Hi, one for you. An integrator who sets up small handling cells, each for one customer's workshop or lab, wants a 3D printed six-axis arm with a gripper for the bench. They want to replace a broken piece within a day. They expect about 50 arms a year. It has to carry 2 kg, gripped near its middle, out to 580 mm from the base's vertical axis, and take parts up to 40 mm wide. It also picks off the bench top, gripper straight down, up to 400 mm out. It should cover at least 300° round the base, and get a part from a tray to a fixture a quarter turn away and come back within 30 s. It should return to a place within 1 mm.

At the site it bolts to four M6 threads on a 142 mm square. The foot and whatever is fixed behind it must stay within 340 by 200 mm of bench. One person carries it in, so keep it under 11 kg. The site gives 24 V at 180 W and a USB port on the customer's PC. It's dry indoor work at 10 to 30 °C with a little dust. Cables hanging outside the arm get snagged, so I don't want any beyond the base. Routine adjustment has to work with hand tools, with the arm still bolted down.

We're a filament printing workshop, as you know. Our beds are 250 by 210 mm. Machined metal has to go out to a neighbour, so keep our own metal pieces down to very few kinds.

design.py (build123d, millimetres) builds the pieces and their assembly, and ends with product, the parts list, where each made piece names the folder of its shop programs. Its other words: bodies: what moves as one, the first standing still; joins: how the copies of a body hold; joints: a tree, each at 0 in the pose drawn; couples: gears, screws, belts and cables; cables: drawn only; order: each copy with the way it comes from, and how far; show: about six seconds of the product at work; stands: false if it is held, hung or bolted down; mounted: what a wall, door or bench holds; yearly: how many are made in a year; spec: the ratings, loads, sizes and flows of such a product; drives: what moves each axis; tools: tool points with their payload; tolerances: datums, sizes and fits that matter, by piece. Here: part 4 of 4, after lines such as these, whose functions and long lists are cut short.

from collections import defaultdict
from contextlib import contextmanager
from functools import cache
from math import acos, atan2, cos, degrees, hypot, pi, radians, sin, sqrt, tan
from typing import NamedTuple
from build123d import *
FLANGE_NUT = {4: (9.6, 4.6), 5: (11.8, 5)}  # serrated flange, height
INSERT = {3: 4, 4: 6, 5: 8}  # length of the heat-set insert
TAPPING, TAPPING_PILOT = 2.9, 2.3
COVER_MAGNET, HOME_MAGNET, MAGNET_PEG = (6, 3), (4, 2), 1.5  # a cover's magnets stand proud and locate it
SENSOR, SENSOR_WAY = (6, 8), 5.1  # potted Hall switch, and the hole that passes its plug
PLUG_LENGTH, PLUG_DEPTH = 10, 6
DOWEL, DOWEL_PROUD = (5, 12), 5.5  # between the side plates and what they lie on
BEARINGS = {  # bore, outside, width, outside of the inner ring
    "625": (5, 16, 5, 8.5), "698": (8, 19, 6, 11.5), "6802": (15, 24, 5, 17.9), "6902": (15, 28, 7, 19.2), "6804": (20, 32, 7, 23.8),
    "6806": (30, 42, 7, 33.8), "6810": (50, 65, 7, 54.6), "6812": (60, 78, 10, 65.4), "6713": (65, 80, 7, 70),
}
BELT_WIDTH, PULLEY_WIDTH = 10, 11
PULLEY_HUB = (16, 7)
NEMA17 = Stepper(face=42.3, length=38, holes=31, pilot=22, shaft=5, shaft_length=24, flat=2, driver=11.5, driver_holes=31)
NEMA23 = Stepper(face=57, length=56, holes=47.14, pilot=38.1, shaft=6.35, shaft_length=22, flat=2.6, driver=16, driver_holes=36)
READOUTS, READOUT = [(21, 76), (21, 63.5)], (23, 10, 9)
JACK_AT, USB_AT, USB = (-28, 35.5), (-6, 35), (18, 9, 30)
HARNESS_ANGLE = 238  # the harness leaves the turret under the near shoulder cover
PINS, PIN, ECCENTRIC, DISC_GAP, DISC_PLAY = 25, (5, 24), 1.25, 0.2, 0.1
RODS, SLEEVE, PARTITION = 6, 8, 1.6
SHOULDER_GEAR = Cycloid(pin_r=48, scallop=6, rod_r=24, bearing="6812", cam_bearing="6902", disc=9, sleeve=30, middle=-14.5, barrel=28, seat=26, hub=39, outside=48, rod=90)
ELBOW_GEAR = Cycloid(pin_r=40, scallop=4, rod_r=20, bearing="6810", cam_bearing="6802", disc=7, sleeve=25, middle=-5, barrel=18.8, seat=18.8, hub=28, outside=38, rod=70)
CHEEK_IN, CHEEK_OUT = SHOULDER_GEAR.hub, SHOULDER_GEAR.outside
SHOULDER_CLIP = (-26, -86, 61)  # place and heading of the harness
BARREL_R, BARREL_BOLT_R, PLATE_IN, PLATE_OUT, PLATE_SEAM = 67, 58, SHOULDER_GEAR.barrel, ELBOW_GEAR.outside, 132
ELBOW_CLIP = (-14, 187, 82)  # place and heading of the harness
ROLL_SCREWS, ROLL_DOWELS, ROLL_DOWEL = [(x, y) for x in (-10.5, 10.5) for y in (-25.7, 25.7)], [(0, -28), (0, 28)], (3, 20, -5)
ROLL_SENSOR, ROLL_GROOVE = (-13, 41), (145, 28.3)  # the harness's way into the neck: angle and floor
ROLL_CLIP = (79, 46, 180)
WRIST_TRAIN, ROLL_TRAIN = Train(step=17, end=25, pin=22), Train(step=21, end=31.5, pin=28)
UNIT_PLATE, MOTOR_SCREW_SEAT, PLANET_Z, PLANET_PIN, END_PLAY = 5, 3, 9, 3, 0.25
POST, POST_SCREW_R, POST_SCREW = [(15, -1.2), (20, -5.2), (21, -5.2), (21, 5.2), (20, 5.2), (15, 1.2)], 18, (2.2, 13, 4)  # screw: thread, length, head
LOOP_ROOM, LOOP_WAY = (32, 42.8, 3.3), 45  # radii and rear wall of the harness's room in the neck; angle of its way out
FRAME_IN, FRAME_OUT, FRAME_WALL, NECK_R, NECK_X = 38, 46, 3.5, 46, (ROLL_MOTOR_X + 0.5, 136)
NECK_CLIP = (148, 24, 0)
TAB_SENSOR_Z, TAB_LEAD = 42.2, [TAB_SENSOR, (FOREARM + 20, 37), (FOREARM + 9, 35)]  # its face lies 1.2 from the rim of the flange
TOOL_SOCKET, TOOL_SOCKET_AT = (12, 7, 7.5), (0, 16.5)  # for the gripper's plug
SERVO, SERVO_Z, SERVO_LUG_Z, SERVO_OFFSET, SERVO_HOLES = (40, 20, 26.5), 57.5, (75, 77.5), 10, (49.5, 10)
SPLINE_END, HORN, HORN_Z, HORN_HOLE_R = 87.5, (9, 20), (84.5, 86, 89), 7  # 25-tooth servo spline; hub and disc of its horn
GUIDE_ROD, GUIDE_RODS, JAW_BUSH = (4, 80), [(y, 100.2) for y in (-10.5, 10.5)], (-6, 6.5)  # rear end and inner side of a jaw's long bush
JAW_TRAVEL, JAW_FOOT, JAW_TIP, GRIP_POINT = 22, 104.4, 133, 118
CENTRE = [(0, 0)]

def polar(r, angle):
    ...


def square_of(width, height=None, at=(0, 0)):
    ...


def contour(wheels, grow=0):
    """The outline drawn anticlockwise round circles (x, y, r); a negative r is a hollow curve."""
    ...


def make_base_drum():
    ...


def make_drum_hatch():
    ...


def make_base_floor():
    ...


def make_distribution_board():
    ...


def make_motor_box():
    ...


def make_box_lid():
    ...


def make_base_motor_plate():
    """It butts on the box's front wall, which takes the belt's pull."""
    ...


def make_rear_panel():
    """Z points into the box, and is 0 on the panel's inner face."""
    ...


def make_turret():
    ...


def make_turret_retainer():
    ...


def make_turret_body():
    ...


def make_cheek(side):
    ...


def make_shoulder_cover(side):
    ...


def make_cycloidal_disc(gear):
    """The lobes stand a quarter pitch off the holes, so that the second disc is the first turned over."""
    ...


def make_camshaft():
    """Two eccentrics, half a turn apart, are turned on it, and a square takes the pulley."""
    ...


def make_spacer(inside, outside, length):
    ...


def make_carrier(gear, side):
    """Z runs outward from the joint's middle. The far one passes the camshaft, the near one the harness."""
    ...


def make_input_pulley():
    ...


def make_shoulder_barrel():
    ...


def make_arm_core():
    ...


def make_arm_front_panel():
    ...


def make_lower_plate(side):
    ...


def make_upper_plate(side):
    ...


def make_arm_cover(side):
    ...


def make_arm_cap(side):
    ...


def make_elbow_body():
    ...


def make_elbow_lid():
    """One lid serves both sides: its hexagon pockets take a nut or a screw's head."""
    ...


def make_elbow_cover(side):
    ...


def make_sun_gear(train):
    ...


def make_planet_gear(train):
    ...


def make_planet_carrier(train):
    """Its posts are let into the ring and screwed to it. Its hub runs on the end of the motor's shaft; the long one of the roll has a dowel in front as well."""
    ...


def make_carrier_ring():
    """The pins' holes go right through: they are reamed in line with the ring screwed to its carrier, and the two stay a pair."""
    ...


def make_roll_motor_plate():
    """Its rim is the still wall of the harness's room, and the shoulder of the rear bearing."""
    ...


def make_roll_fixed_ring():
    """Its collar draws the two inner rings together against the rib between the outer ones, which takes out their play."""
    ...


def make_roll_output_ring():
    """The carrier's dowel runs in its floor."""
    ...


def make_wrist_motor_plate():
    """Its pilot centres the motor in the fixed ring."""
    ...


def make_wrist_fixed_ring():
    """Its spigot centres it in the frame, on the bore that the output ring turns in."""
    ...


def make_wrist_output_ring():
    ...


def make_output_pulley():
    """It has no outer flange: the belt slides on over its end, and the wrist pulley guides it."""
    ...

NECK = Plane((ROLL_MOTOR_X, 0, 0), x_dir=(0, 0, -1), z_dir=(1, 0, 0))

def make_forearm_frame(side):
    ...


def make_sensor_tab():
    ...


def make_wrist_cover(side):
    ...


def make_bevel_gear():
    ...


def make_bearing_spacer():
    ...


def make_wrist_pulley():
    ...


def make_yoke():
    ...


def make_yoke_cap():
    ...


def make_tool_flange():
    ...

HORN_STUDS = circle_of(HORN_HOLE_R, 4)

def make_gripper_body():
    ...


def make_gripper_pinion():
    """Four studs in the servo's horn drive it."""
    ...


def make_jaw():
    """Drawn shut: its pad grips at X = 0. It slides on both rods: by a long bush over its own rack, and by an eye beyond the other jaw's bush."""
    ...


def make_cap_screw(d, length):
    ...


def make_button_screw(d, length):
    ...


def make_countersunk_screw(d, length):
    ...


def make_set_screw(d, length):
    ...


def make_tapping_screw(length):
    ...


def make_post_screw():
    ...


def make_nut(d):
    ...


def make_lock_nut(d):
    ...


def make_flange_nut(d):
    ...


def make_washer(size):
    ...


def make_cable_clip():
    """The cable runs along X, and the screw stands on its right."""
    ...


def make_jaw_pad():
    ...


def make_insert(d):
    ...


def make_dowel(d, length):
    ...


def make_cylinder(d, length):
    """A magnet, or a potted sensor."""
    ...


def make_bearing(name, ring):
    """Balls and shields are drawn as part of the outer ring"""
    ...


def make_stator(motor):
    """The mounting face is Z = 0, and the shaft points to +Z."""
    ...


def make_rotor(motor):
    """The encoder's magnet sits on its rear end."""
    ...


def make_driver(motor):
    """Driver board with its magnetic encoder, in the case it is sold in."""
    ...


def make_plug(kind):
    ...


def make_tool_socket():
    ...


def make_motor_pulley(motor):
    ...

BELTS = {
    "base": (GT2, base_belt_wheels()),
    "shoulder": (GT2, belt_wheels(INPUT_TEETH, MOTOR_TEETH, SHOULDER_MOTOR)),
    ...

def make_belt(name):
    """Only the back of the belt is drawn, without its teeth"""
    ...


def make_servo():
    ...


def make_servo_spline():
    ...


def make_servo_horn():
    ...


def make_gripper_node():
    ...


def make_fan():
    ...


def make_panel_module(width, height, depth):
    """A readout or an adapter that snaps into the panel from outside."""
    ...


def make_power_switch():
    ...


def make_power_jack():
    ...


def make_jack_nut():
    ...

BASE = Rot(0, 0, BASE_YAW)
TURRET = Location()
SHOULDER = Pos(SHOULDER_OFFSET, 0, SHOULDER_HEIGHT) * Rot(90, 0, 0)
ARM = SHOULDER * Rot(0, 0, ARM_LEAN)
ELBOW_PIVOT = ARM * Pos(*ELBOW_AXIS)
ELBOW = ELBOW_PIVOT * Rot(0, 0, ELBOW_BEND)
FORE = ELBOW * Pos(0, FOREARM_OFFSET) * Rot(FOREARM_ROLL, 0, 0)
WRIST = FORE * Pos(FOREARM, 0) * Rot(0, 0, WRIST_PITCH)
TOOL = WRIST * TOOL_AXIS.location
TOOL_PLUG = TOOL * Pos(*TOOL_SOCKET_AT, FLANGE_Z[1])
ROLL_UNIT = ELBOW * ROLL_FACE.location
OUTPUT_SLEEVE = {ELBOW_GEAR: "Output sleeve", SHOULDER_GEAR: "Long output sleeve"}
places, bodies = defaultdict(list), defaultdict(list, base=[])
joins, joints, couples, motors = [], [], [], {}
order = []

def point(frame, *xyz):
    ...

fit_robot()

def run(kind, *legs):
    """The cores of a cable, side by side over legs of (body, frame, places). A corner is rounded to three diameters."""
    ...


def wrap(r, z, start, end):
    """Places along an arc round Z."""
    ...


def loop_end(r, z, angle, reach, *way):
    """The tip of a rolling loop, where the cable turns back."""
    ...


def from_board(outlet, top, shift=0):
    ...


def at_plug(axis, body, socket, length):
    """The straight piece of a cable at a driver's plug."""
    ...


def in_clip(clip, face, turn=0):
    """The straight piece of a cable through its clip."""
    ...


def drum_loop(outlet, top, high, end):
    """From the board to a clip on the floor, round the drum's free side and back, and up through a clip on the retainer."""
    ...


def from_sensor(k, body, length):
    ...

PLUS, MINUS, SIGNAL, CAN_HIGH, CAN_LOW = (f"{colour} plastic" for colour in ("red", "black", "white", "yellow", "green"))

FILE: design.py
TRUNK, BUS = (4, "black rubber"), (1.1, PLUS, MINUS, CAN_HIGH, CAN_LOW)
PAIR, SERVO_LEAD, SENSOR_LEAD = (1, PLUS, MINUS), (1, PLUS, MINUS, SIGNAL), (0.7, PLUS, MINUS, SIGNAL)

# Rails
#   24 V 7.5 A: outside supply -> jack -> power switch, which stops all drives -> 7.5 A fuse and surge diode on the distribution board
#   -> a 4 A fuse for each of its three outlets. With all axes at peak torque and full speed they draw 1.9, 1.5 and 3 A, and fan and readouts 0.1 A.
#   6 V 3 A: the gripper node's step-down converter, for the servo. 5 V: each driver and the node, for their home switches.
# Loads
#   Base and shoulder: NEMA 23, 2.8 A a phase, each on a driver 57 with its own cable from the board (24 V and CAN, 4 x 0.5 mm2).
#   Elbow, forearm roll and the two wrist motors: NEMA 17, 1.7 A a phase, each on a driver 42. One cable reaches the elbow's driver;
#   from there a ready-made lead of four cores (0.34 mm2, good for 4 A) with a plug at each end runs from driver to driver, and the last to the gripper node.
#   Each driver sits on its motor, holds its encoder and is wired to the windings inside its case. It gives only the current that the load asks:
#   holding 2 kg at full reach takes a fifth of the shoulder motor's torque, and about 2 W. There are no brakes.
#   Gripper servo: three-core lead from the node, through the hollow bevel gear, to the socket in the flange.
#   Home switches: axes 1 to 4 plug into their drivers, axes 5 and 6 end at the node.
#   Fan and both readouts: 24 V from the board. USB adapter: CAN to the board. The bus is terminated on the board and in the node.
# Slack: the turret's two cables are of a kind made for torsion, and each hangs in a long loop in the drum, between a clip on the floor and one on the retainer.
# The cables twist in the wrist, and lie in rolling loops in shoulder, elbow and the forearm's neck, walled off from the gears.
# A clip holds the harness ahead of each loop. In the loops the four cores run in a braided sleeve, which is not drawn
# The cables have crimp housings at the board and the panel's units and ferrules at the node's screw terminals; they are drawn without them
cables = [
    # rear panel
    *run((2, PLUS), ("base", BASE, [(-191, -27, 36.5), (-181, -27, 36.5), (-172, -20, 47), (-172, 17.5, 47), (-186.9, 17.5, 47)])),
    *run((2, PLUS), ("base", BASE, [*from_board("supply", 36, 2), (-55, 4, 36), (-68, 4, 21), (-166, 4, 21), (-166, 24.5, 47), (-186.9, 24.5, 47)])),
    *run((2, MINUS), ("base", BASE, [*from_board("supply", 36, -2), (-55, -2, 36), (-68, -2, 21), (-158, -2, 21), (-176, -29.5, 34.5), (-191, -29.5, 34.5)])),
    *run((1, CAN_HIGH, CAN_LOW, MINUS), ("base", BASE, [*from_board("can", 44), (-45, -8, 44), (-68, -6, 27), (-157, -6, 27), (-165, -6, 35), (-174, -6, 35)])),
    *run(PAIR, ("base", BASE, [*from_board("fan", 28), (-65, -18, 28), (-158, -18, 28), (-168, -35.5, 52), (-191, -35.5, 52)])),
    *run(PAIR, ("base", BASE, [*from_board("readouts", 33), (-20, -13, 33), (-65, -13, 29.5), (-150, -13, 29.5), (-161, -13, 29.5), (-163, 15, 63.5), (-195, 15, 63.5)])),
    *run(PAIR, ("base", BASE, [(-195, 27, 63.5), (-188, 27, 63.5), (-188, 27, 76), (-195, 27, 76)])),
    # base and shoulder drivers
    *run(TRUNK, ("base", BASE, [*from_board("base", 42), (-52, 15, 42), (-68, 15, 15), (-122.5, 15, 15), (-122.5, 49, 15)]), at_plug("base", "base", "in", 16.5)),
    *run(TRUNK, *drum_loop("shoulder", top=48, high=64, end=10),
        ("turret", TURRET, [(6, 7, 108), (6, 0, 122), (20, 0, 143), (32, 0, 158)]), at_plug("shoulder", "turret", "in", 26)),
    # up the arm to the elbow's driver
    *run(TRUNK, *drum_loop("arm", top=42, high=56, end=75),
        ("turret", TURRET, [(-6, -7, 126), (*polar(63, HARNESS_ANGLE), 120)]),
        ("turret", SHOULDER, [(-53, -130, 53.5), *in_clip(SHOULDER_CLIP, CHEEK_OUT), (-4, -40, 61), (-3, -2, 61), (-3, -2, 10.5), (-3, -43, 0.8), *wrap(38.8, -0.2, -42, 150)]),
        ("upper arm", SHOULDER, [*loop_end(42.3, 11.8, 150, 12.1, *polar(0.15, 150), 1), *wrap(42.5, 23.8, 150, 135)]),
        ("upper arm", ARM, [(-6, 44, 23.5), (-6, 85, 22)]), at_plug("elbow", "upper arm", "in", 28)),
    # through the elbow to the roll driver
    *run(BUS, at_plug("elbow", "upper arm", "out", 16), ("upper arm", ARM, [(-25, 118, 43), *in_clip(ELBOW_CLIP, PLATE_OUT), (-8, 225, 46)]),
        ("upper arm", ELBOW_PIVOT, [(-1.5, -4, 46), (-1.5, -4, 15), (-1.5, -30.5, 15), *wrap(28.8, 15, -65, 155)]),
        ("elbow", ELBOW_PIVOT, [*loop_end(32.2, 12, 155, 4.6, *polar(1, 162), -0.8), *wrap(36, 9, 155, 85)]),
        ("elbow", ELBOW, [(15, 35.5, 9.5), (42, 46, 12), (47, 57, 6)]), at_plug("forearm roll", "elbow", "in", 13)),
    # through the neck to the wrist's drivers and the gripper node
    *run(BUS, at_plug("forearm roll", "elbow", "out", 8), ("elbow", ELBOW, [(64, 52, 3), (64, 46, 21.8), *in_clip(ROLL_CLIP, ELBOW_GEAR.barrel, 180), (86, 46, 21.8)]),
        ("elbow", ROLL_UNIT, [(*polar(30.2, ROLL_GROOVE[0]), -4), (*polar(30.2, ROLL_GROOVE[0]), 4.7), *wrap(33.4, 4.7, 176, 260)]),
        ("forearm", ROLL_UNIT, [*loop_end(37.65, 6.1, 260, 4.25, *polar(1, 260), 0.35), *wrap(41.4, 7.5, 260, 66)]),
        ("forearm", FORE * NECK.location, [(*polar(41.5, LOOP_WAY), 7.5), (*polar(41.5, LOOP_WAY), 27), (*polar(41.5, LOOP_WAY - 6), 38)]),
        ("forearm", FORE, [*in_clip(NECK_CLIP, -FRAME_IN), (156, 24, -35)]), at_plug("wrist pitch", "forearm", "in", 8)),
    *run(BUS, at_plug("wrist pitch", "forearm", "out", 13), at_plug("tool roll", "forearm", "in", 15)),
    *run(BUS, at_plug("tool roll", "forearm", "out", 21), ("forearm", FORE, [(163, 22.15, FRAME_OUT)])),
    # servo
    *run(SERVO_LEAD, ("forearm", FORE, [(168, 12, 51), (168, -10, 51), (200, -24, 53), (200, -24, 8), (214, -34, -8), (228, -22, -8), (230, 0, 0)]),
        ("yoke", WRIST, [(0, 0, 0, 1, 0, 0)]), ("tool", TOOL, [(0, 0, 54.5), (0, TOOL_SOCKET_AT[1] - TOOL_SOCKET[1] / 2, 54.5)])),
    *run(SERVO_LEAD, ("tool", TOOL_PLUG, [(0, 0, PLUG_LENGTH - PLUG_DEPTH), (0, 0, 19), (8, 0, 19), (8, 0, 8), (8, SERVO[1] / 2 - TOOL_SOCKET_AT[1], 8)])),
    # home switches
    *run(SENSOR_LEAD, from_sensor(0, "base", 30), ("base", BASE, [(-72, 20, 29), (-120, 20, 29), (-140.5, 30, 29), (-140.5, 41, 29)]), at_plug("base", "base", "home", 8.5)),
    *run(SENSOR_LEAD, from_sensor(1, "turret", 29), ("turret", SHOULDER, [(0, -112, 5)]), at_plug("shoulder", "turret", "home", 10)),
    *run(SENSOR_LEAD, from_sensor(2, "upper arm", 16.5), ("upper arm", ARM, [(-27, 183, 25), (-32.5, 127, 25)]), at_plug("elbow", "upper arm", "home", 8)),
    *run(SENSOR_LEAD, from_sensor(3, "elbow", 28), at_plug("forearm roll", "elbow", "home", 16)),
    *run(SENSOR_LEAD, ("forearm", FORE, [(269, -27, FRAME_OUT), (269, -27, 51), (235, -29, 50), (190, -33, 48), (160, -8, 51), (160, 12, 51)])),
    *run(SENSOR_LEAD, from_sensor(5, "forearm", 2.8), ("forearm", FORE, [(*TAB_LEAD[1], 53), (*TAB_LEAD[2], 49), (240, 32, 46.8), (212, 41, 46.8), (165, 41, 48), (165, 32, 51)])),
]

if __name__ == "__main__":
    assembly = Compound(children=[
        *[at * make_base_drum() for at in places["Base drum"]],  # Base drum
        *[at * make_insert(4) for at in places["Insert M4"]],  # Insert M4
        *[at * make_cylinder(*SENSOR) for at in places["Hall sensor"]],  # Hall sensor
        *[at * make_bearing("625", "outer") for at in places["Bearing 625 outer ring"]],  # Bearing 625 outer ring
        *[at * make_bearing("625", "inner") for at in places["Bearing 625 inner ring"]],  # Bearing 625 inner ring
        *[at * make_lock_nut(5) for at in places["Lock nut M5"]],  # Lock nut M5
        *[at * make_button_screw(5, 20) for at in places["Button screw M5x20"]],  # Button screw M5x20
        *[at * make_bearing("6810", "outer") for at in places["Bearing 6810 outer ring"]],  # Bearing 6810 outer ring
        *[at * make_bearing("6810", "inner") for at in places["Bearing 6810 inner ring"]],  # Bearing 6810 inner ring
        *[at * make_turret() for at in places["Turret"]],  # Turret
        *[at * make_insert(5) for at in places["Insert M5"]],  # Insert M5
        *[at * make_dowel(*PIN) for at in places["Locating pin"]],  # Locating pin
        *[at * make_cylinder(*HOME_MAGNET) for at in places["Home magnet"]],  # Home magnet
        *[at * make_turret_retainer() for at in places["Turret retainer"]],  # Turret retainer
        *[at * make_cap_screw(4, 12) for at in places["Screw M4x12"]],  # Screw M4x12
        *[at * make_base_floor() for at in places["Base floor"]],  # Base floor
        *[at * make_distribution_board() for at in places["Distribution board"]],  # Distribution board
        *[at * make_tapping_screw(9.5) for at in places["Tapping screw 9.5"]],  # Tapping screw 9.5
        *[at * make_motor_box() for at in places["Motor box"]],  # Motor box
        *[at * make_cap_screw(4, 10) for at in places["Screw M4x10"]],  # Screw M4x10
        *[at * make_stator(NEMA23) for at in places["NEMA 23 stator"]],  # NEMA 23 stator
        *[at * make_rotor(NEMA23) for at in places["NEMA 23 rotor"]],  # NEMA 23 rotor
        *[at * make_driver(NEMA23) for at in places["Driver 57"]],  # Driver 57
        *[at * make_cap_screw(3, 12) for at in places["Screw M3x12"]],  # Screw M3x12
        *[at * make_plug("bus") for at in places["Plug"]],  # Plug
        *[at * make_plug("home") for at in places["Home plug"]],  # Home plug
        *[at * make_motor_pulley(NEMA23) for at in places["Motor pulley 23"]],  # Motor pulley 23
        *[at * make_set_screw(3, 5) for at in places["Set screw M3x5"]],  # Set screw M3x5
        *[at * make_base_motor_plate() for at in places["Base motor plate"]],  # Base motor plate
        *[at * make_flange_nut(4) for at in places["Flange nut M4"]],  # Flange nut M4
        *[at * make_washer(4) for at in places["Washer M4"]],  # Washer M4
        *[at * make_cap_screw(4, 16) for at in places["Screw M4x16"]],  # Screw M4x16
        *[at * make_button_screw(5, 16) for at in places["Button screw M5x16"]],  # Button screw M5x16
        *[at * make_belt("base") for at in places["Base belt"]],  # Base belt
        *[at * make_rear_panel() for at in places["Rear panel"]],  # Rear panel
        *[at * make_fan() for at in places["Fan"]],  # Fan
        *[at * make_cap_screw(3, 20) for at in places["Screw M3x20"]],  # Screw M3x20
        *[at * make_lock_nut(3) for at in places["Lock nut M3"]],  # Lock nut M3
        *[at * make_panel_module(*READOUT) for at in places["Readout"]],  # Readout
        *[at * make_power_switch() for at in places["Power switch"]],  # Power switch
        *[at * make_panel_module(*USB) for at in places["USB CAN adapter"]],  # USB CAN adapter
        *[at * make_power_jack() for at in places["Power jack"]],  # Power jack
        *[at * make_jack_nut() for at in places["Jack nut"]],  # Jack nut
        *[at * make_box_lid() for at in places["Box lid"]],  # Box lid
        *[at * make_drum_hatch() for at in places["Drum hatch"]],  # Drum hatch
        *[at * make_turret_body() for at in places["Turret body"]],  # Turret body
        *[at * make_dowel(*DOWEL) for at in places["Plate dowel"]],  # Plate dowel
        *[at * make_cap_screw(5, 20) for at in places["Screw M5x20"]],  # Screw M5x20
        *[at * make_cheek("far") for at in places["Far cheek"]],  # Far cheek
        *[at * make_cylinder(*COVER_MAGNET) for at in places["Cover magnet"]],  # Cover magnet
        *[at * make_arm_core() for at in places["Arm core"]],  # Arm core
        *[at * make_insert(3) for at in places["Insert M3"]],  # Insert M3
        *[at * make_arm_front_panel() for at in places["Arm front panel"]],  # Arm front panel
        *[at * make_lower_plate("near") for at in places["Lower near plate"]],  # Lower near plate
        *[at * make_bearing("6812", "outer") for at in places["Bearing 6812 outer ring"]],  # Bearing 6812 outer ring
        *[at * make_bearing("6812", "inner") for at in places["Bearing 6812 inner ring"]],  # Bearing 6812 inner ring
        *[at * make_shoulder_barrel() for at in places["Shoulder barrel"]],  # Shoulder barrel
        *[at * make_carrier(SHOULDER_GEAR, "near") for at in places["Shoulder near carrier"]],  # Shoulder near carrier
        *[at * make_bearing("698", "outer") for at in places["Bearing 698 outer ring"]],  # Bearing 698 outer ring
        *[at * make_bearing("698", "inner") for at in places["Bearing 698 inner ring"]],  # Bearing 698 inner ring
        *[at * make_spacer(5.3, SLEEVE, SHOULDER_GEAR.sleeve) for at in places["Long output sleeve"]],  # Long output sleeve
        *[at * make_dowel(*PIN) for at in places["Ring pin"]],  # Ring pin
        *[at * make_camshaft() for at in places["Camshaft"]],  # Camshaft
        *[at * make_cycloidal_disc(SHOULDER_GEAR) for at in places["Shoulder cycloidal disc"]],  # Shoulder cycloidal disc
        *[at * make_bearing("6902", "outer") for at in places["Bearing 6902 outer ring"]],  # Bearing 6902 outer ring
        *[at * make_bearing("6902", "inner") for at in places["Bearing 6902 inner ring"]],  # Bearing 6902 inner ring
        *[at * make_carrier(SHOULDER_GEAR, "far") for at in places["Shoulder far carrier"]],  # Shoulder far carrier
        *[at * make_lower_plate("far") for at in places["Lower far plate"]],  # Lower far plate
        *[at * make_stator(NEMA17) for at in places["NEMA 17 stator"]],  # NEMA 17 stator
        *[at * make_rotor(NEMA17) for at in places["NEMA 17 rotor"]],  # NEMA 17 rotor
        *[at * make_driver(NEMA17) for at in places["Driver 42"]],  # Driver 42
        *[at * make_motor_pulley(NEMA17) for at in places["Motor pulley 17"]],  # Motor pulley 17
        *[at * make_upper_plate("far") for at in places["Upper far plate"]],  # Upper far plate
        *[at * make_washer(3) for at in places["Washer M3"]],  # Washer M3
        *[at * make_cap_screw(3, 8) for at in places["Screw M3x8"]],  # Screw M3x8
        *[at * make_elbow_body() for at in places["Elbow body"]],  # Elbow body
        *[at * make_dowel(*ROLL_DOWEL[:2]) for at in places["Roll dowel"]],  # Roll dowel
        *[at * make_cable_clip() for at in places["Cable clip"]],  # Cable clip
        *[at * make_elbow_lid() for at in places["Elbow lid"]],  # Elbow lid
        *[at * make_carrier(ELBOW_GEAR, "near") for at in places["Elbow near carrier"]],  # Elbow near carrier
        *[at * make_spacer(5.3, SLEEVE, ELBOW_GEAR.sleeve) for at in places["Output sleeve"]],  # Output sleeve
        *[at * make_cycloidal_disc(ELBOW_GEAR) for at in places["Elbow cycloidal disc"]],  # Elbow cycloidal disc
        *[at * make_bearing("6802", "outer") for at in places["Bearing 6802 outer ring"]],  # Bearing 6802 outer ring
        *[at * make_bearing("6802", "inner") for at in places["Bearing 6802 inner ring"]],  # Bearing 6802 inner ring
        *[at * make_carrier(ELBOW_GEAR, "far") for at in places["Elbow far carrier"]],  # Elbow far carrier
        *[at * make_cap_screw(4, 50) for at in places["Screw M4x50"]],  # Screw M4x50
        *[at * make_nut(4) for at in places["Nut M4"]],  # Nut M4
        *[at * make_roll_motor_plate() for at in places["Roll motor plate"]],  # Roll motor plate
        *[at * make_button_screw(3, 6) for at in places["Button screw M3x6"]],  # Button screw M3x6
        *[at * make_sun_gear(ROLL_TRAIN) for at in places["Roll sun gear"]],  # Roll sun gear
        *[at * make_roll_fixed_ring() for at in places["Roll fixed ring"]],  # Roll fixed ring
        *[at * make_bearing("6713", "outer") for at in places["Bearing 6713 outer ring"]],  # Bearing 6713 outer ring
        *[at * make_bearing("6713", "inner") for at in places["Bearing 6713 inner ring"]],  # Bearing 6713 inner ring
        *[at * make_cap_screw(3, 25) for at in places["Screw M3x25"]],  # Screw M3x25
        *[at * make_planet_carrier(ROLL_TRAIN) for at in places["Roll planet carrier"]],  # Roll planet carrier
        *[at * make_dowel(PLANET_PIN, ROLL_TRAIN.pin) for at in places["Roll planet pin"]],  # Roll planet pin
        *[at * make_dowel(*DOWEL) for at in places["Carrier dowel"]],  # Carrier dowel
        *[at * make_planet_gear(ROLL_TRAIN) for at in places["Roll planet gear"]],  # Roll planet gear
        *[at * make_carrier_ring() for at in places["Carrier ring"]],  # Carrier ring
        *[at * make_post_screw() for at in places["Post screw"]],  # Post screw
        *[at * make_roll_output_ring() for at in places["Roll output ring"]],  # Roll output ring
        *[at * make_forearm_frame("far") for at in places["Forearm far frame"]],  # Forearm far frame
        *[at * make_washer("wide") for at in places["Wide washer M5"]],  # Wide washer M5
        *[at * make_washer(5) for at in places["Washer M5"]],  # Washer M5
        *[at * make_flange_nut(5) for at in places["Flange nut M5"]],  # Flange nut M5
        *[at * make_bearing("6804", "outer") for at in places["Bearing 6804 outer ring"]],  # Bearing 6804 outer ring
        *[at * make_bearing("6804", "inner") for at in places["Bearing 6804 inner ring"]],  # Bearing 6804 inner ring
        *[at * make_bearing("6806", "outer") for at in places["Bearing 6806 outer ring"]],  # Bearing 6806 outer ring
        *[at * make_bearing("6806", "inner") for at in places["Bearing 6806 inner ring"]],  # Bearing 6806 inner ring
        *[at * make_output_pulley() for at in places["Output pulley"]],  # Output pulley
        *[at * make_wrist_output_ring() for at in places["Wrist output ring"]],  # Wrist output ring
        *[at * make_countersunk_screw(3, 8) for at in places["Countersunk screw M3x8"]],  # Countersunk screw M3x8
        *[at * make_planet_carrier(WRIST_TRAIN) for at in places["Planet carrier"]],  # Planet carrier
        *[at * make_dowel(PLANET_PIN, WRIST_TRAIN.pin) for at in places["Planet pin"]],  # Planet pin
        *[at * make_planet_gear(WRIST_TRAIN) for at in places["Planet gear"]],  # Planet gear
        *[at * make_wrist_fixed_ring() for at in places["Wrist fixed ring"]],  # Wrist fixed ring
        *[at * make_wrist_motor_plate() for at in places["Wrist motor plate"]],  # Wrist motor plate
        *[at * make_sun_gear(WRIST_TRAIN) for at in places["Sun gear"]],  # Sun gear
        *[at * make_yoke() for at in places["Yoke"]],  # Yoke
        *[at * make_bevel_gear() for at in places["Bevel gear"]],  # Bevel gear
        *[at * make_bearing_spacer() for at in places["Bearing spacer"]],  # Bearing spacer
        *[at * make_yoke_cap() for at in places["Yoke cap"]],  # Yoke cap
        *[at * make_tapping_screw(13) for at in places["Tapping screw 13"]],  # Tapping screw 13
        *[at * make_tool_flange() for at in places["Tool flange"]],  # Tool flange
        *[at * make_dowel(3, 10) for at in places["Tool pin"]],  # Tool pin
        *[at * make_cap_screw(3, 40) for at in places["Screw M3x40"]],  # Screw M3x40
        *[at * make_tool_socket() for at in places["Tool socket"]],  # Tool socket
        *[at * make_forearm_frame("near") for at in places["Forearm near frame"]],  # Forearm near frame
        *[at * make_cap_screw(5, 90) for at in places["Screw M5x90"]],  # Screw M5x90
        *[at * make_cap_screw(4, 35) for at in places["Screw M4x35"]],  # Screw M4x35
        *[at * make_lock_nut(4) for at in places["Lock nut M4"]],  # Lock nut M4
        *[at * make_wrist_pulley() for at in places["Wrist pulley"]],  # Wrist pulley
        *[at * make_belt("near") for at in places["Wrist near belt"]],  # Wrist near belt
        *[at * make_belt("far") for at in places["Wrist far belt"]],  # Wrist far belt
        *[at * make_gripper_node() for at in places["Gripper node"]],  # Gripper node
        *[at * make_sensor_tab() for at in places["Sensor tab"]],  # Sensor tab
        *[at * make_elbow_cover("near") for at in places["Elbow near cover"]],  # Elbow near cover
        *[at * make_elbow_cover("far") for at in places["Elbow far cover"]],  # Elbow far cover
        *[at * make_upper_plate("near") for at in places["Upper near plate"]],  # Upper near plate
        *[at * make_cap_screw(5, 70) for at in places["Screw M5x70"]],  # Screw M5x70
        *[at * make_input_pulley() for at in places["Input pulley"]],  # Input pulley
        *[at * make_nut(3) for at in places["Nut M3"]],  # Nut M3
        *[at * make_set_screw(3, 8) for at in places["Set screw M3x8"]],  # Set screw M3x8
        *[at * make_belt("elbow") for at in places["Elbow belt"]],  # Elbow belt
        *[at * make_cheek("near") for at in places["Near cheek"]],  # Near cheek
        *[at * make_belt("shoulder") for at in places["Shoulder belt"]],  # Shoulder belt
        *[at * make_gripper_body() for at in places["Gripper body"]],  # Gripper body
        *[at * make_jaw() for at in places["Jaw"]],  # Jaw
        *[at * make_jaw_pad() for at in places["Jaw pad"]],  # Jaw pad
        *[at * make_gripper_pinion() for at in places["Gripper pinion"]],  # Gripper pinion
        *[at * make_dowel(*GUIDE_ROD) for at in places["Guide rod"]],  # Guide rod
        *[at * make_servo() for at in places["Servo case"]],  # Servo case
        *[at * make_servo_spline() for at in places["Servo spline"]],  # Servo spline
        *[at * make_servo_horn() for at in places["Servo horn"]],  # Servo horn
        *[at * make_button_screw(3, 10) for at in places["Button screw M3x10"]],  # Button screw M3x10
        *[at * make_shoulder_cover("near") for at in places["Shoulder near cover"]],  # Shoulder near cover
        *[at * make_arm_cover("near") for at in places["Arm near cover"]],  # Arm near cover
        *[at * make_arm_cap("near") for at in places["Arm near cap"]],  # Arm near cap
        *[at * make_wrist_cover("near") for at in places["Wrist near cover"]],  # Wrist near cover
        *[at * make_shoulder_cover("far") for at in places["Shoulder far cover"]],  # Shoulder far cover
        *[at * make_arm_cover("far") for at in places["Arm far cover"]],  # Arm far cover
        *[at * make_arm_cap("far") for at in places["Arm far cap"]],  # Arm far cap
        *[at * make_wrist_cover("far") for at in places["Wrist far cover"]],  # Wrist far cover
    ])

TURQUOISE, BLACK, GREY = "#52b4bd plastic", "#1d1e21 plastic", "#b4b4ae plastic"


def printed(finish, material, *names):
    return {name: {"folder": name.lower().replace(" ", "_"), "material": material, "finish": finish} for name in names}


def bought(what, material, finish, grams, **more):
    return {"bought": what, "material": material, "finish": finish, "grams": grams, **more}


def tapped(d, pitch, at, z0, z1):
    return [{"male": False, "d": d, "pitch": pitch, "from": [x, y, z0], "to": [x, y, z1]} for x, y in at]


def motor_pieces(motor, size, name, driver, grams):
    rear = tapped(3, 0.5, square_of(motor.driver_holes), -motor.length, 5.5 - motor.length)
    front = tapped(3, 0.5, square_of(motor.holes), 0, -4.5) if motor is NEMA17 else []
    set_screw = [{"male": False, "d": 3, "pitch": 0.5, "from": [PULLEY_HUB[0] / 2, 0, -PULLEY_HUB[1] / 2], "to": [motor.shaft / 2, 0, -PULLEY_HUB[1] / 2]}]
    return {
        f"NEMA {size} stator": bought(name, "steel", "aluminium", grams[0], threads=rear + front),
        f"NEMA {size} rotor": bought(name, "steel", "steel", grams[1]),
        f"Driver {round(motor.face)}": bought(driver, "FR4", "black plastic", grams[2]),
        f"Motor pulley {size}": bought(f"GT2 pulley, 20 teeth, bore {motor.shaft}", "aluminium", "aluminium", 6, threads=set_screw),
    }


def bearing_pieces(name, grams=None):
    what = {"bought": f"BEARING {name}"} if grams is None else bought(f"ball bearing {name}-2RS, {' x '.join(map(str, BEARINGS[name][:3]))}", "steel", "steel", grams / 2)
    return {f"Bearing {name} {ring} ring": what for ring in ("inner", "outer")}


def belt_piece(name):
    profile, wheels = BELTS[name]
    length = profile.pitch * round(contour(wheels, profile.cord).wire().length / profile.pitch)
    return bought(f"{profile.name} toothed belt, {profile.pitch} mm pitch, {BELT_WIDTH} wide, {length} long", "rubber", "black rubber", round(length * profile.back / 50, 1))


def drive(joint, rated, peak, speed, **more):
    return {"joint": joint, "by": motors[joint]["by"], "rated": rated, "peak": peak, "speed": speed, "brake": False, **more}


product = {
    "name": "3D printed six-axis robot arm",
    "yearly": 50,
    "pieces": {
        **printed(TURQUOISE, "PETG", "Base drum", "Drum hatch", "Turret", "Near cheek", "Far cheek", "Tool flange", "Box lid"),
        **printed(TURQUOISE, "PLA", "Rear panel", "Shoulder near cover", "Shoulder far cover", "Arm near cover", "Arm far cover", "Arm front panel",
                  "Arm near cap", "Arm far cap", "Elbow near cover", "Elbow far cover", "Wrist near cover", "Wrist far cover", "Sensor tab"),
        **printed(BLACK, "PETG", "Base floor", "Motor box", "Base motor plate", "Turret retainer", "Turret body", "Shoulder barrel", "Arm core", "Lower near plate", "Lower far plate",
                  "Upper near plate", "Upper far plate", "Elbow body", "Elbow lid", "Forearm near frame", "Forearm far frame", "Yoke cap",
                  "Gripper body", "Jaw", "Roll motor plate", "Roll fixed ring", "Wrist motor plate", "Wrist fixed ring"),
        **printed(GREY, "PETG", "Shoulder cycloidal disc", "Elbow cycloidal disc", "Shoulder near carrier", "Shoulder far carrier", "Elbow near carrier", "Elbow far carrier",
                  "Input pulley", "Sun gear", "Planet gear", "Planet carrier", "Roll sun gear", "Roll planet gear", "Roll planet carrier", "Carrier ring",
                  "Roll output ring", "Wrist output ring", "Output pulley", "Wrist pulley", "Bevel gear", "Yoke", "Bearing spacer", "Gripper pinion"),
        "Camshaft": {"folder": "camshaft", "material": "steel C45", "finish": "steel"},
        "Distribution board": {"folder": "distribution_board", "material": "FR4", "finish": "green plastic"},
        **motor_pieces(NEMA23, 23, "NEMA 23 stepper motor, 1.2 N m, 2.8 A, with encoder magnet", "closed-loop CAN stepper driver 57 with magnetic encoder, 24 V 5 A", (540, 160, 55)),
        **motor_pieces(NEMA17, 17, "NEMA 17 stepper motor, 0.45 N m, 1.7 A, with encoder magnet", "closed-loop CAN stepper driver 42 with magnetic encoder, 24 V 3 A", (220, 60, 25)),
        "Servo case": bought("low-profile standard servo, 25 kg cm, 270 degrees, 6 V, with potentiometer", "aluminium", "aluminium", 56),
        "Servo spline": bought("low-profile standard servo, 25 kg cm, 270 degrees, 6 V, with potentiometer", "steel", "steel", 2.3, threads=tapped(3, 0.5, CENTRE, SPLINE_END, SPLINE_END - 6)),
        "Servo horn": bought("aluminium disc horn, 25 teeth, 20 across, four M3 on 14", "aluminium", "aluminium", 2.5, threads=tapped(3, 0.5, HORN_STUDS, HORN_Z[2], HORN_Z[1])),
        "Jaw pad": bought("self-adhesive rubber pad, 20 x 12 x 1.5", "rubber", "black rubber", 0.4),
        "Cable clip": bought("nylon P-clip for a 4 mm cable", "PA6", "black plastic", 0.4),
        "Gripper node": bought("CAN servo controller board with 6 V 3 A step-down converter, two switch inputs and 120 ohm terminator", "FR4", "blue plastic", 12),
        "Hall sensor": bought("Hall home switch, 5 V, potted, 6 x 8", "ABS", "black plastic", 1),
        "Plug": bought("keyed crimp plug, 4 ways, 2 mm pitch, 4.7 A", "PA6", "white plastic", 0.6),
        "Home plug": bought("keyed crimp plug, 3 ways, 1 mm pitch, 1 A", "PA6", "white plastic", 0.1),
        "Tool socket": bought("keyed socket on a lead, 4 ways, 2 mm pitch, 4.7 A", "PA6", "white plastic", 0.6),
        "Fan": bought("fan 40 x 10, 24 V 1.5 W", "PBT-GF30", "black plastic", 14),
        "Readout": bought("LED panel voltmeter, 24 V", "ABS", "dark red plastic", 4),
        "USB CAN adapter": bought("USB to CAN adapter board, panel mount", "ABS", "black plastic", 8),
        "Power switch": bought("rocker switch, snap-in 19 x 13, 24 V DC 10 A, 100 A inrush", "PA6", "black plastic", 4),
        "Power jack": bought("DC panel jack 5.5 x 2.5, M8 thread, 24 V 10 A", "brass", "nickel", 3.5, threads=[{"male": True, "d": 8, "pitch": 1, "from": [0, 0, 0], "to": [0, 0, -8]}]),
        "Jack nut": bought("nut M8 x 1 of the power jack", "brass", "nickel", 0.6, threads=tapped(8, 1, CENTRE, 0, 2)),
        "Base belt": belt_piece("base"), "Shoulder belt": belt_piece("shoulder"), "Elbow belt": belt_piece("elbow"),
        "Wrist near belt": belt_piece("near"), "Wrist far belt": belt_piece("far"),
        **bearing_pieces("625"), **bearing_pieces("698"), **bearing_pieces("6802"), **bearing_pieces("6902"), **bearing_pieces("6804"),
        **bearing_pieces("6806", 24), **bearing_pieces("6810", 52), **bearing_pieces("6812", 104), **bearing_pieces("6713", 66),
        **{name: bought(f"steel spacer sleeve, {SLEEVE} x 5.3 x {gear.sleeve}", "steel", "steel", round(0.22 * gear.sleeve, 1)) for gear, name in OUTPUT_SLEEVE.items()},
        "Ring pin": {"bought": "ISO2338 5x24"}, "Locating pin": {"bought": "ISO2338 5x24"},
        "Planet pin": {"bought": "ISO2338 3x22"}, "Roll planet pin": {"bought": "ISO2338 3x28"}, "Tool pin": {"bought": "ISO2338 3x10"},
        "Plate dowel": {"bought": "ISO2338 5x12"}, "Carrier dowel": {"bought": "ISO2338 5x12"},
        "Roll dowel": {"bought": "ISO2338 3x20"}, "Guide rod": {"bought": "ISO2338 4x80"},
        "Post screw": bought("countersunk tapping screw ISO 7050, ST2.2 x 13", "steel", "zinc steel", 0.3,
                             threads=[{"male": True, "d": POST_SCREW[0], "pitch": -0.8, "from": [0, 0, -1], "to": [0, 0, -POST_SCREW[1]]}]),
        "Cover magnet": {"bought": "MAGNET 6x3"}, "Home magnet": {"bought": "MAGNET 4x2"},
        **{name: {"bought": f"{standard} {name.split()[-1]}"} for name in places
           for kind, standard in (("Screw", "ISO4762"), ("Button", "ISO7380"), ("Countersunk", "ISO10642"), ("Set", "ISO4026"), ("Nut", "ISO4032"),
                                  ("Lock", "ISO10511"), ("Washer", "ISO7089")) if name.split()[0] == kind},
        **{f"Flange nut M{d}": bought(f"serrated flange nut M{d}", "steel", "zinc steel", grams, threads=tapped(d, pitch, CENTRE, 0, FLANGE_NUT[d][1]))
           for d, pitch, grams in ((4, 0.7, 1.4), (5, 0.8, 2))},
        "Wide washer M5": bought("wide washer ISO 7093, 5.3 x 15 x 1", "steel", "zinc steel", 1.2),
        **{f"Screw {size}": {"bought": f"ISO4762 {size}", "finish": "zinc steel"} for size in ("M3x12", "M5x70")},
        "Button screw M5x20": {"bought": "ISO7380 M5x20", "finish": "zinc steel"},
        **{f"Tapping screw {length}": {"bought": f"TAPPING {TAPPING}x{length}", "finish": "blackened steel"} for length in (9.5, 13)},
        **{f"Insert M{d}": {"bought": f"INSERT M{d}x{length}"} for d, length in INSERT.items()},
    },
    "bodies": bodies,
    "joins": joins,
    "tolerances": {"together": [["Planet carrier", "Carrier ring"], ["Roll planet carrier", "Carrier ring"]]},
    "joints": joints,
    "couples": couples,
    # The printed teeth and the belts set these torques; the motors could give more, so each driver's current is limited to its peak.
    "drives": [
        drive("base", 8, 12, 133),
        drive("shoulder", 45, 70, 12),
        drive("elbow", 22, 35, 12),
        drive("forearm roll", 5, 8, 38),
        drive("wrist pitch", 4, 6, 27, **{"with": "tool roll"}),
        drive("tool roll", 3, 5, 27, **{"with": "wrist pitch"}),
        drive("gripper", 1.2, 2.4, 300),
    ],
    "tools": [{"on": "Jaw-1", "at": point(TOOL, 0, 0, GRIP_POINT), "payload_kg": 2}],
    "cables": cables,
    "order": order,
    "stands": False,
    "mounted": ["Base drum-1"],
    "show": [
        {"move": {"base": -40, "gripper": -68, "wrist pitch": -45}, "seconds": 1},
        {"move": {"shoulder": -62, "elbow": 2, "wrist pitch": -21}, "seconds": 1.4},
        {"move": {"gripper": 12}, "seconds": 0.5},
        {"move": {"shoulder": -20, "elbow": 45, "base": 50, "wrist pitch": 10}, "seconds": 1.4},
        {"move": {"forearm roll": 90, "tool roll": -120, "wrist pitch": 55}, "seconds": 1.1},
        {"move": {"base": 0, "shoulder": 0, "elbow": 0, "forearm roll": 0, "wrist pitch": 0, "tool roll": 0, "gripper": 0}, "seconds": 1.4},
    ],
    "spec": {
        "grams": 9000,
        "volts": 24,
        "watts": 180,
    },
}
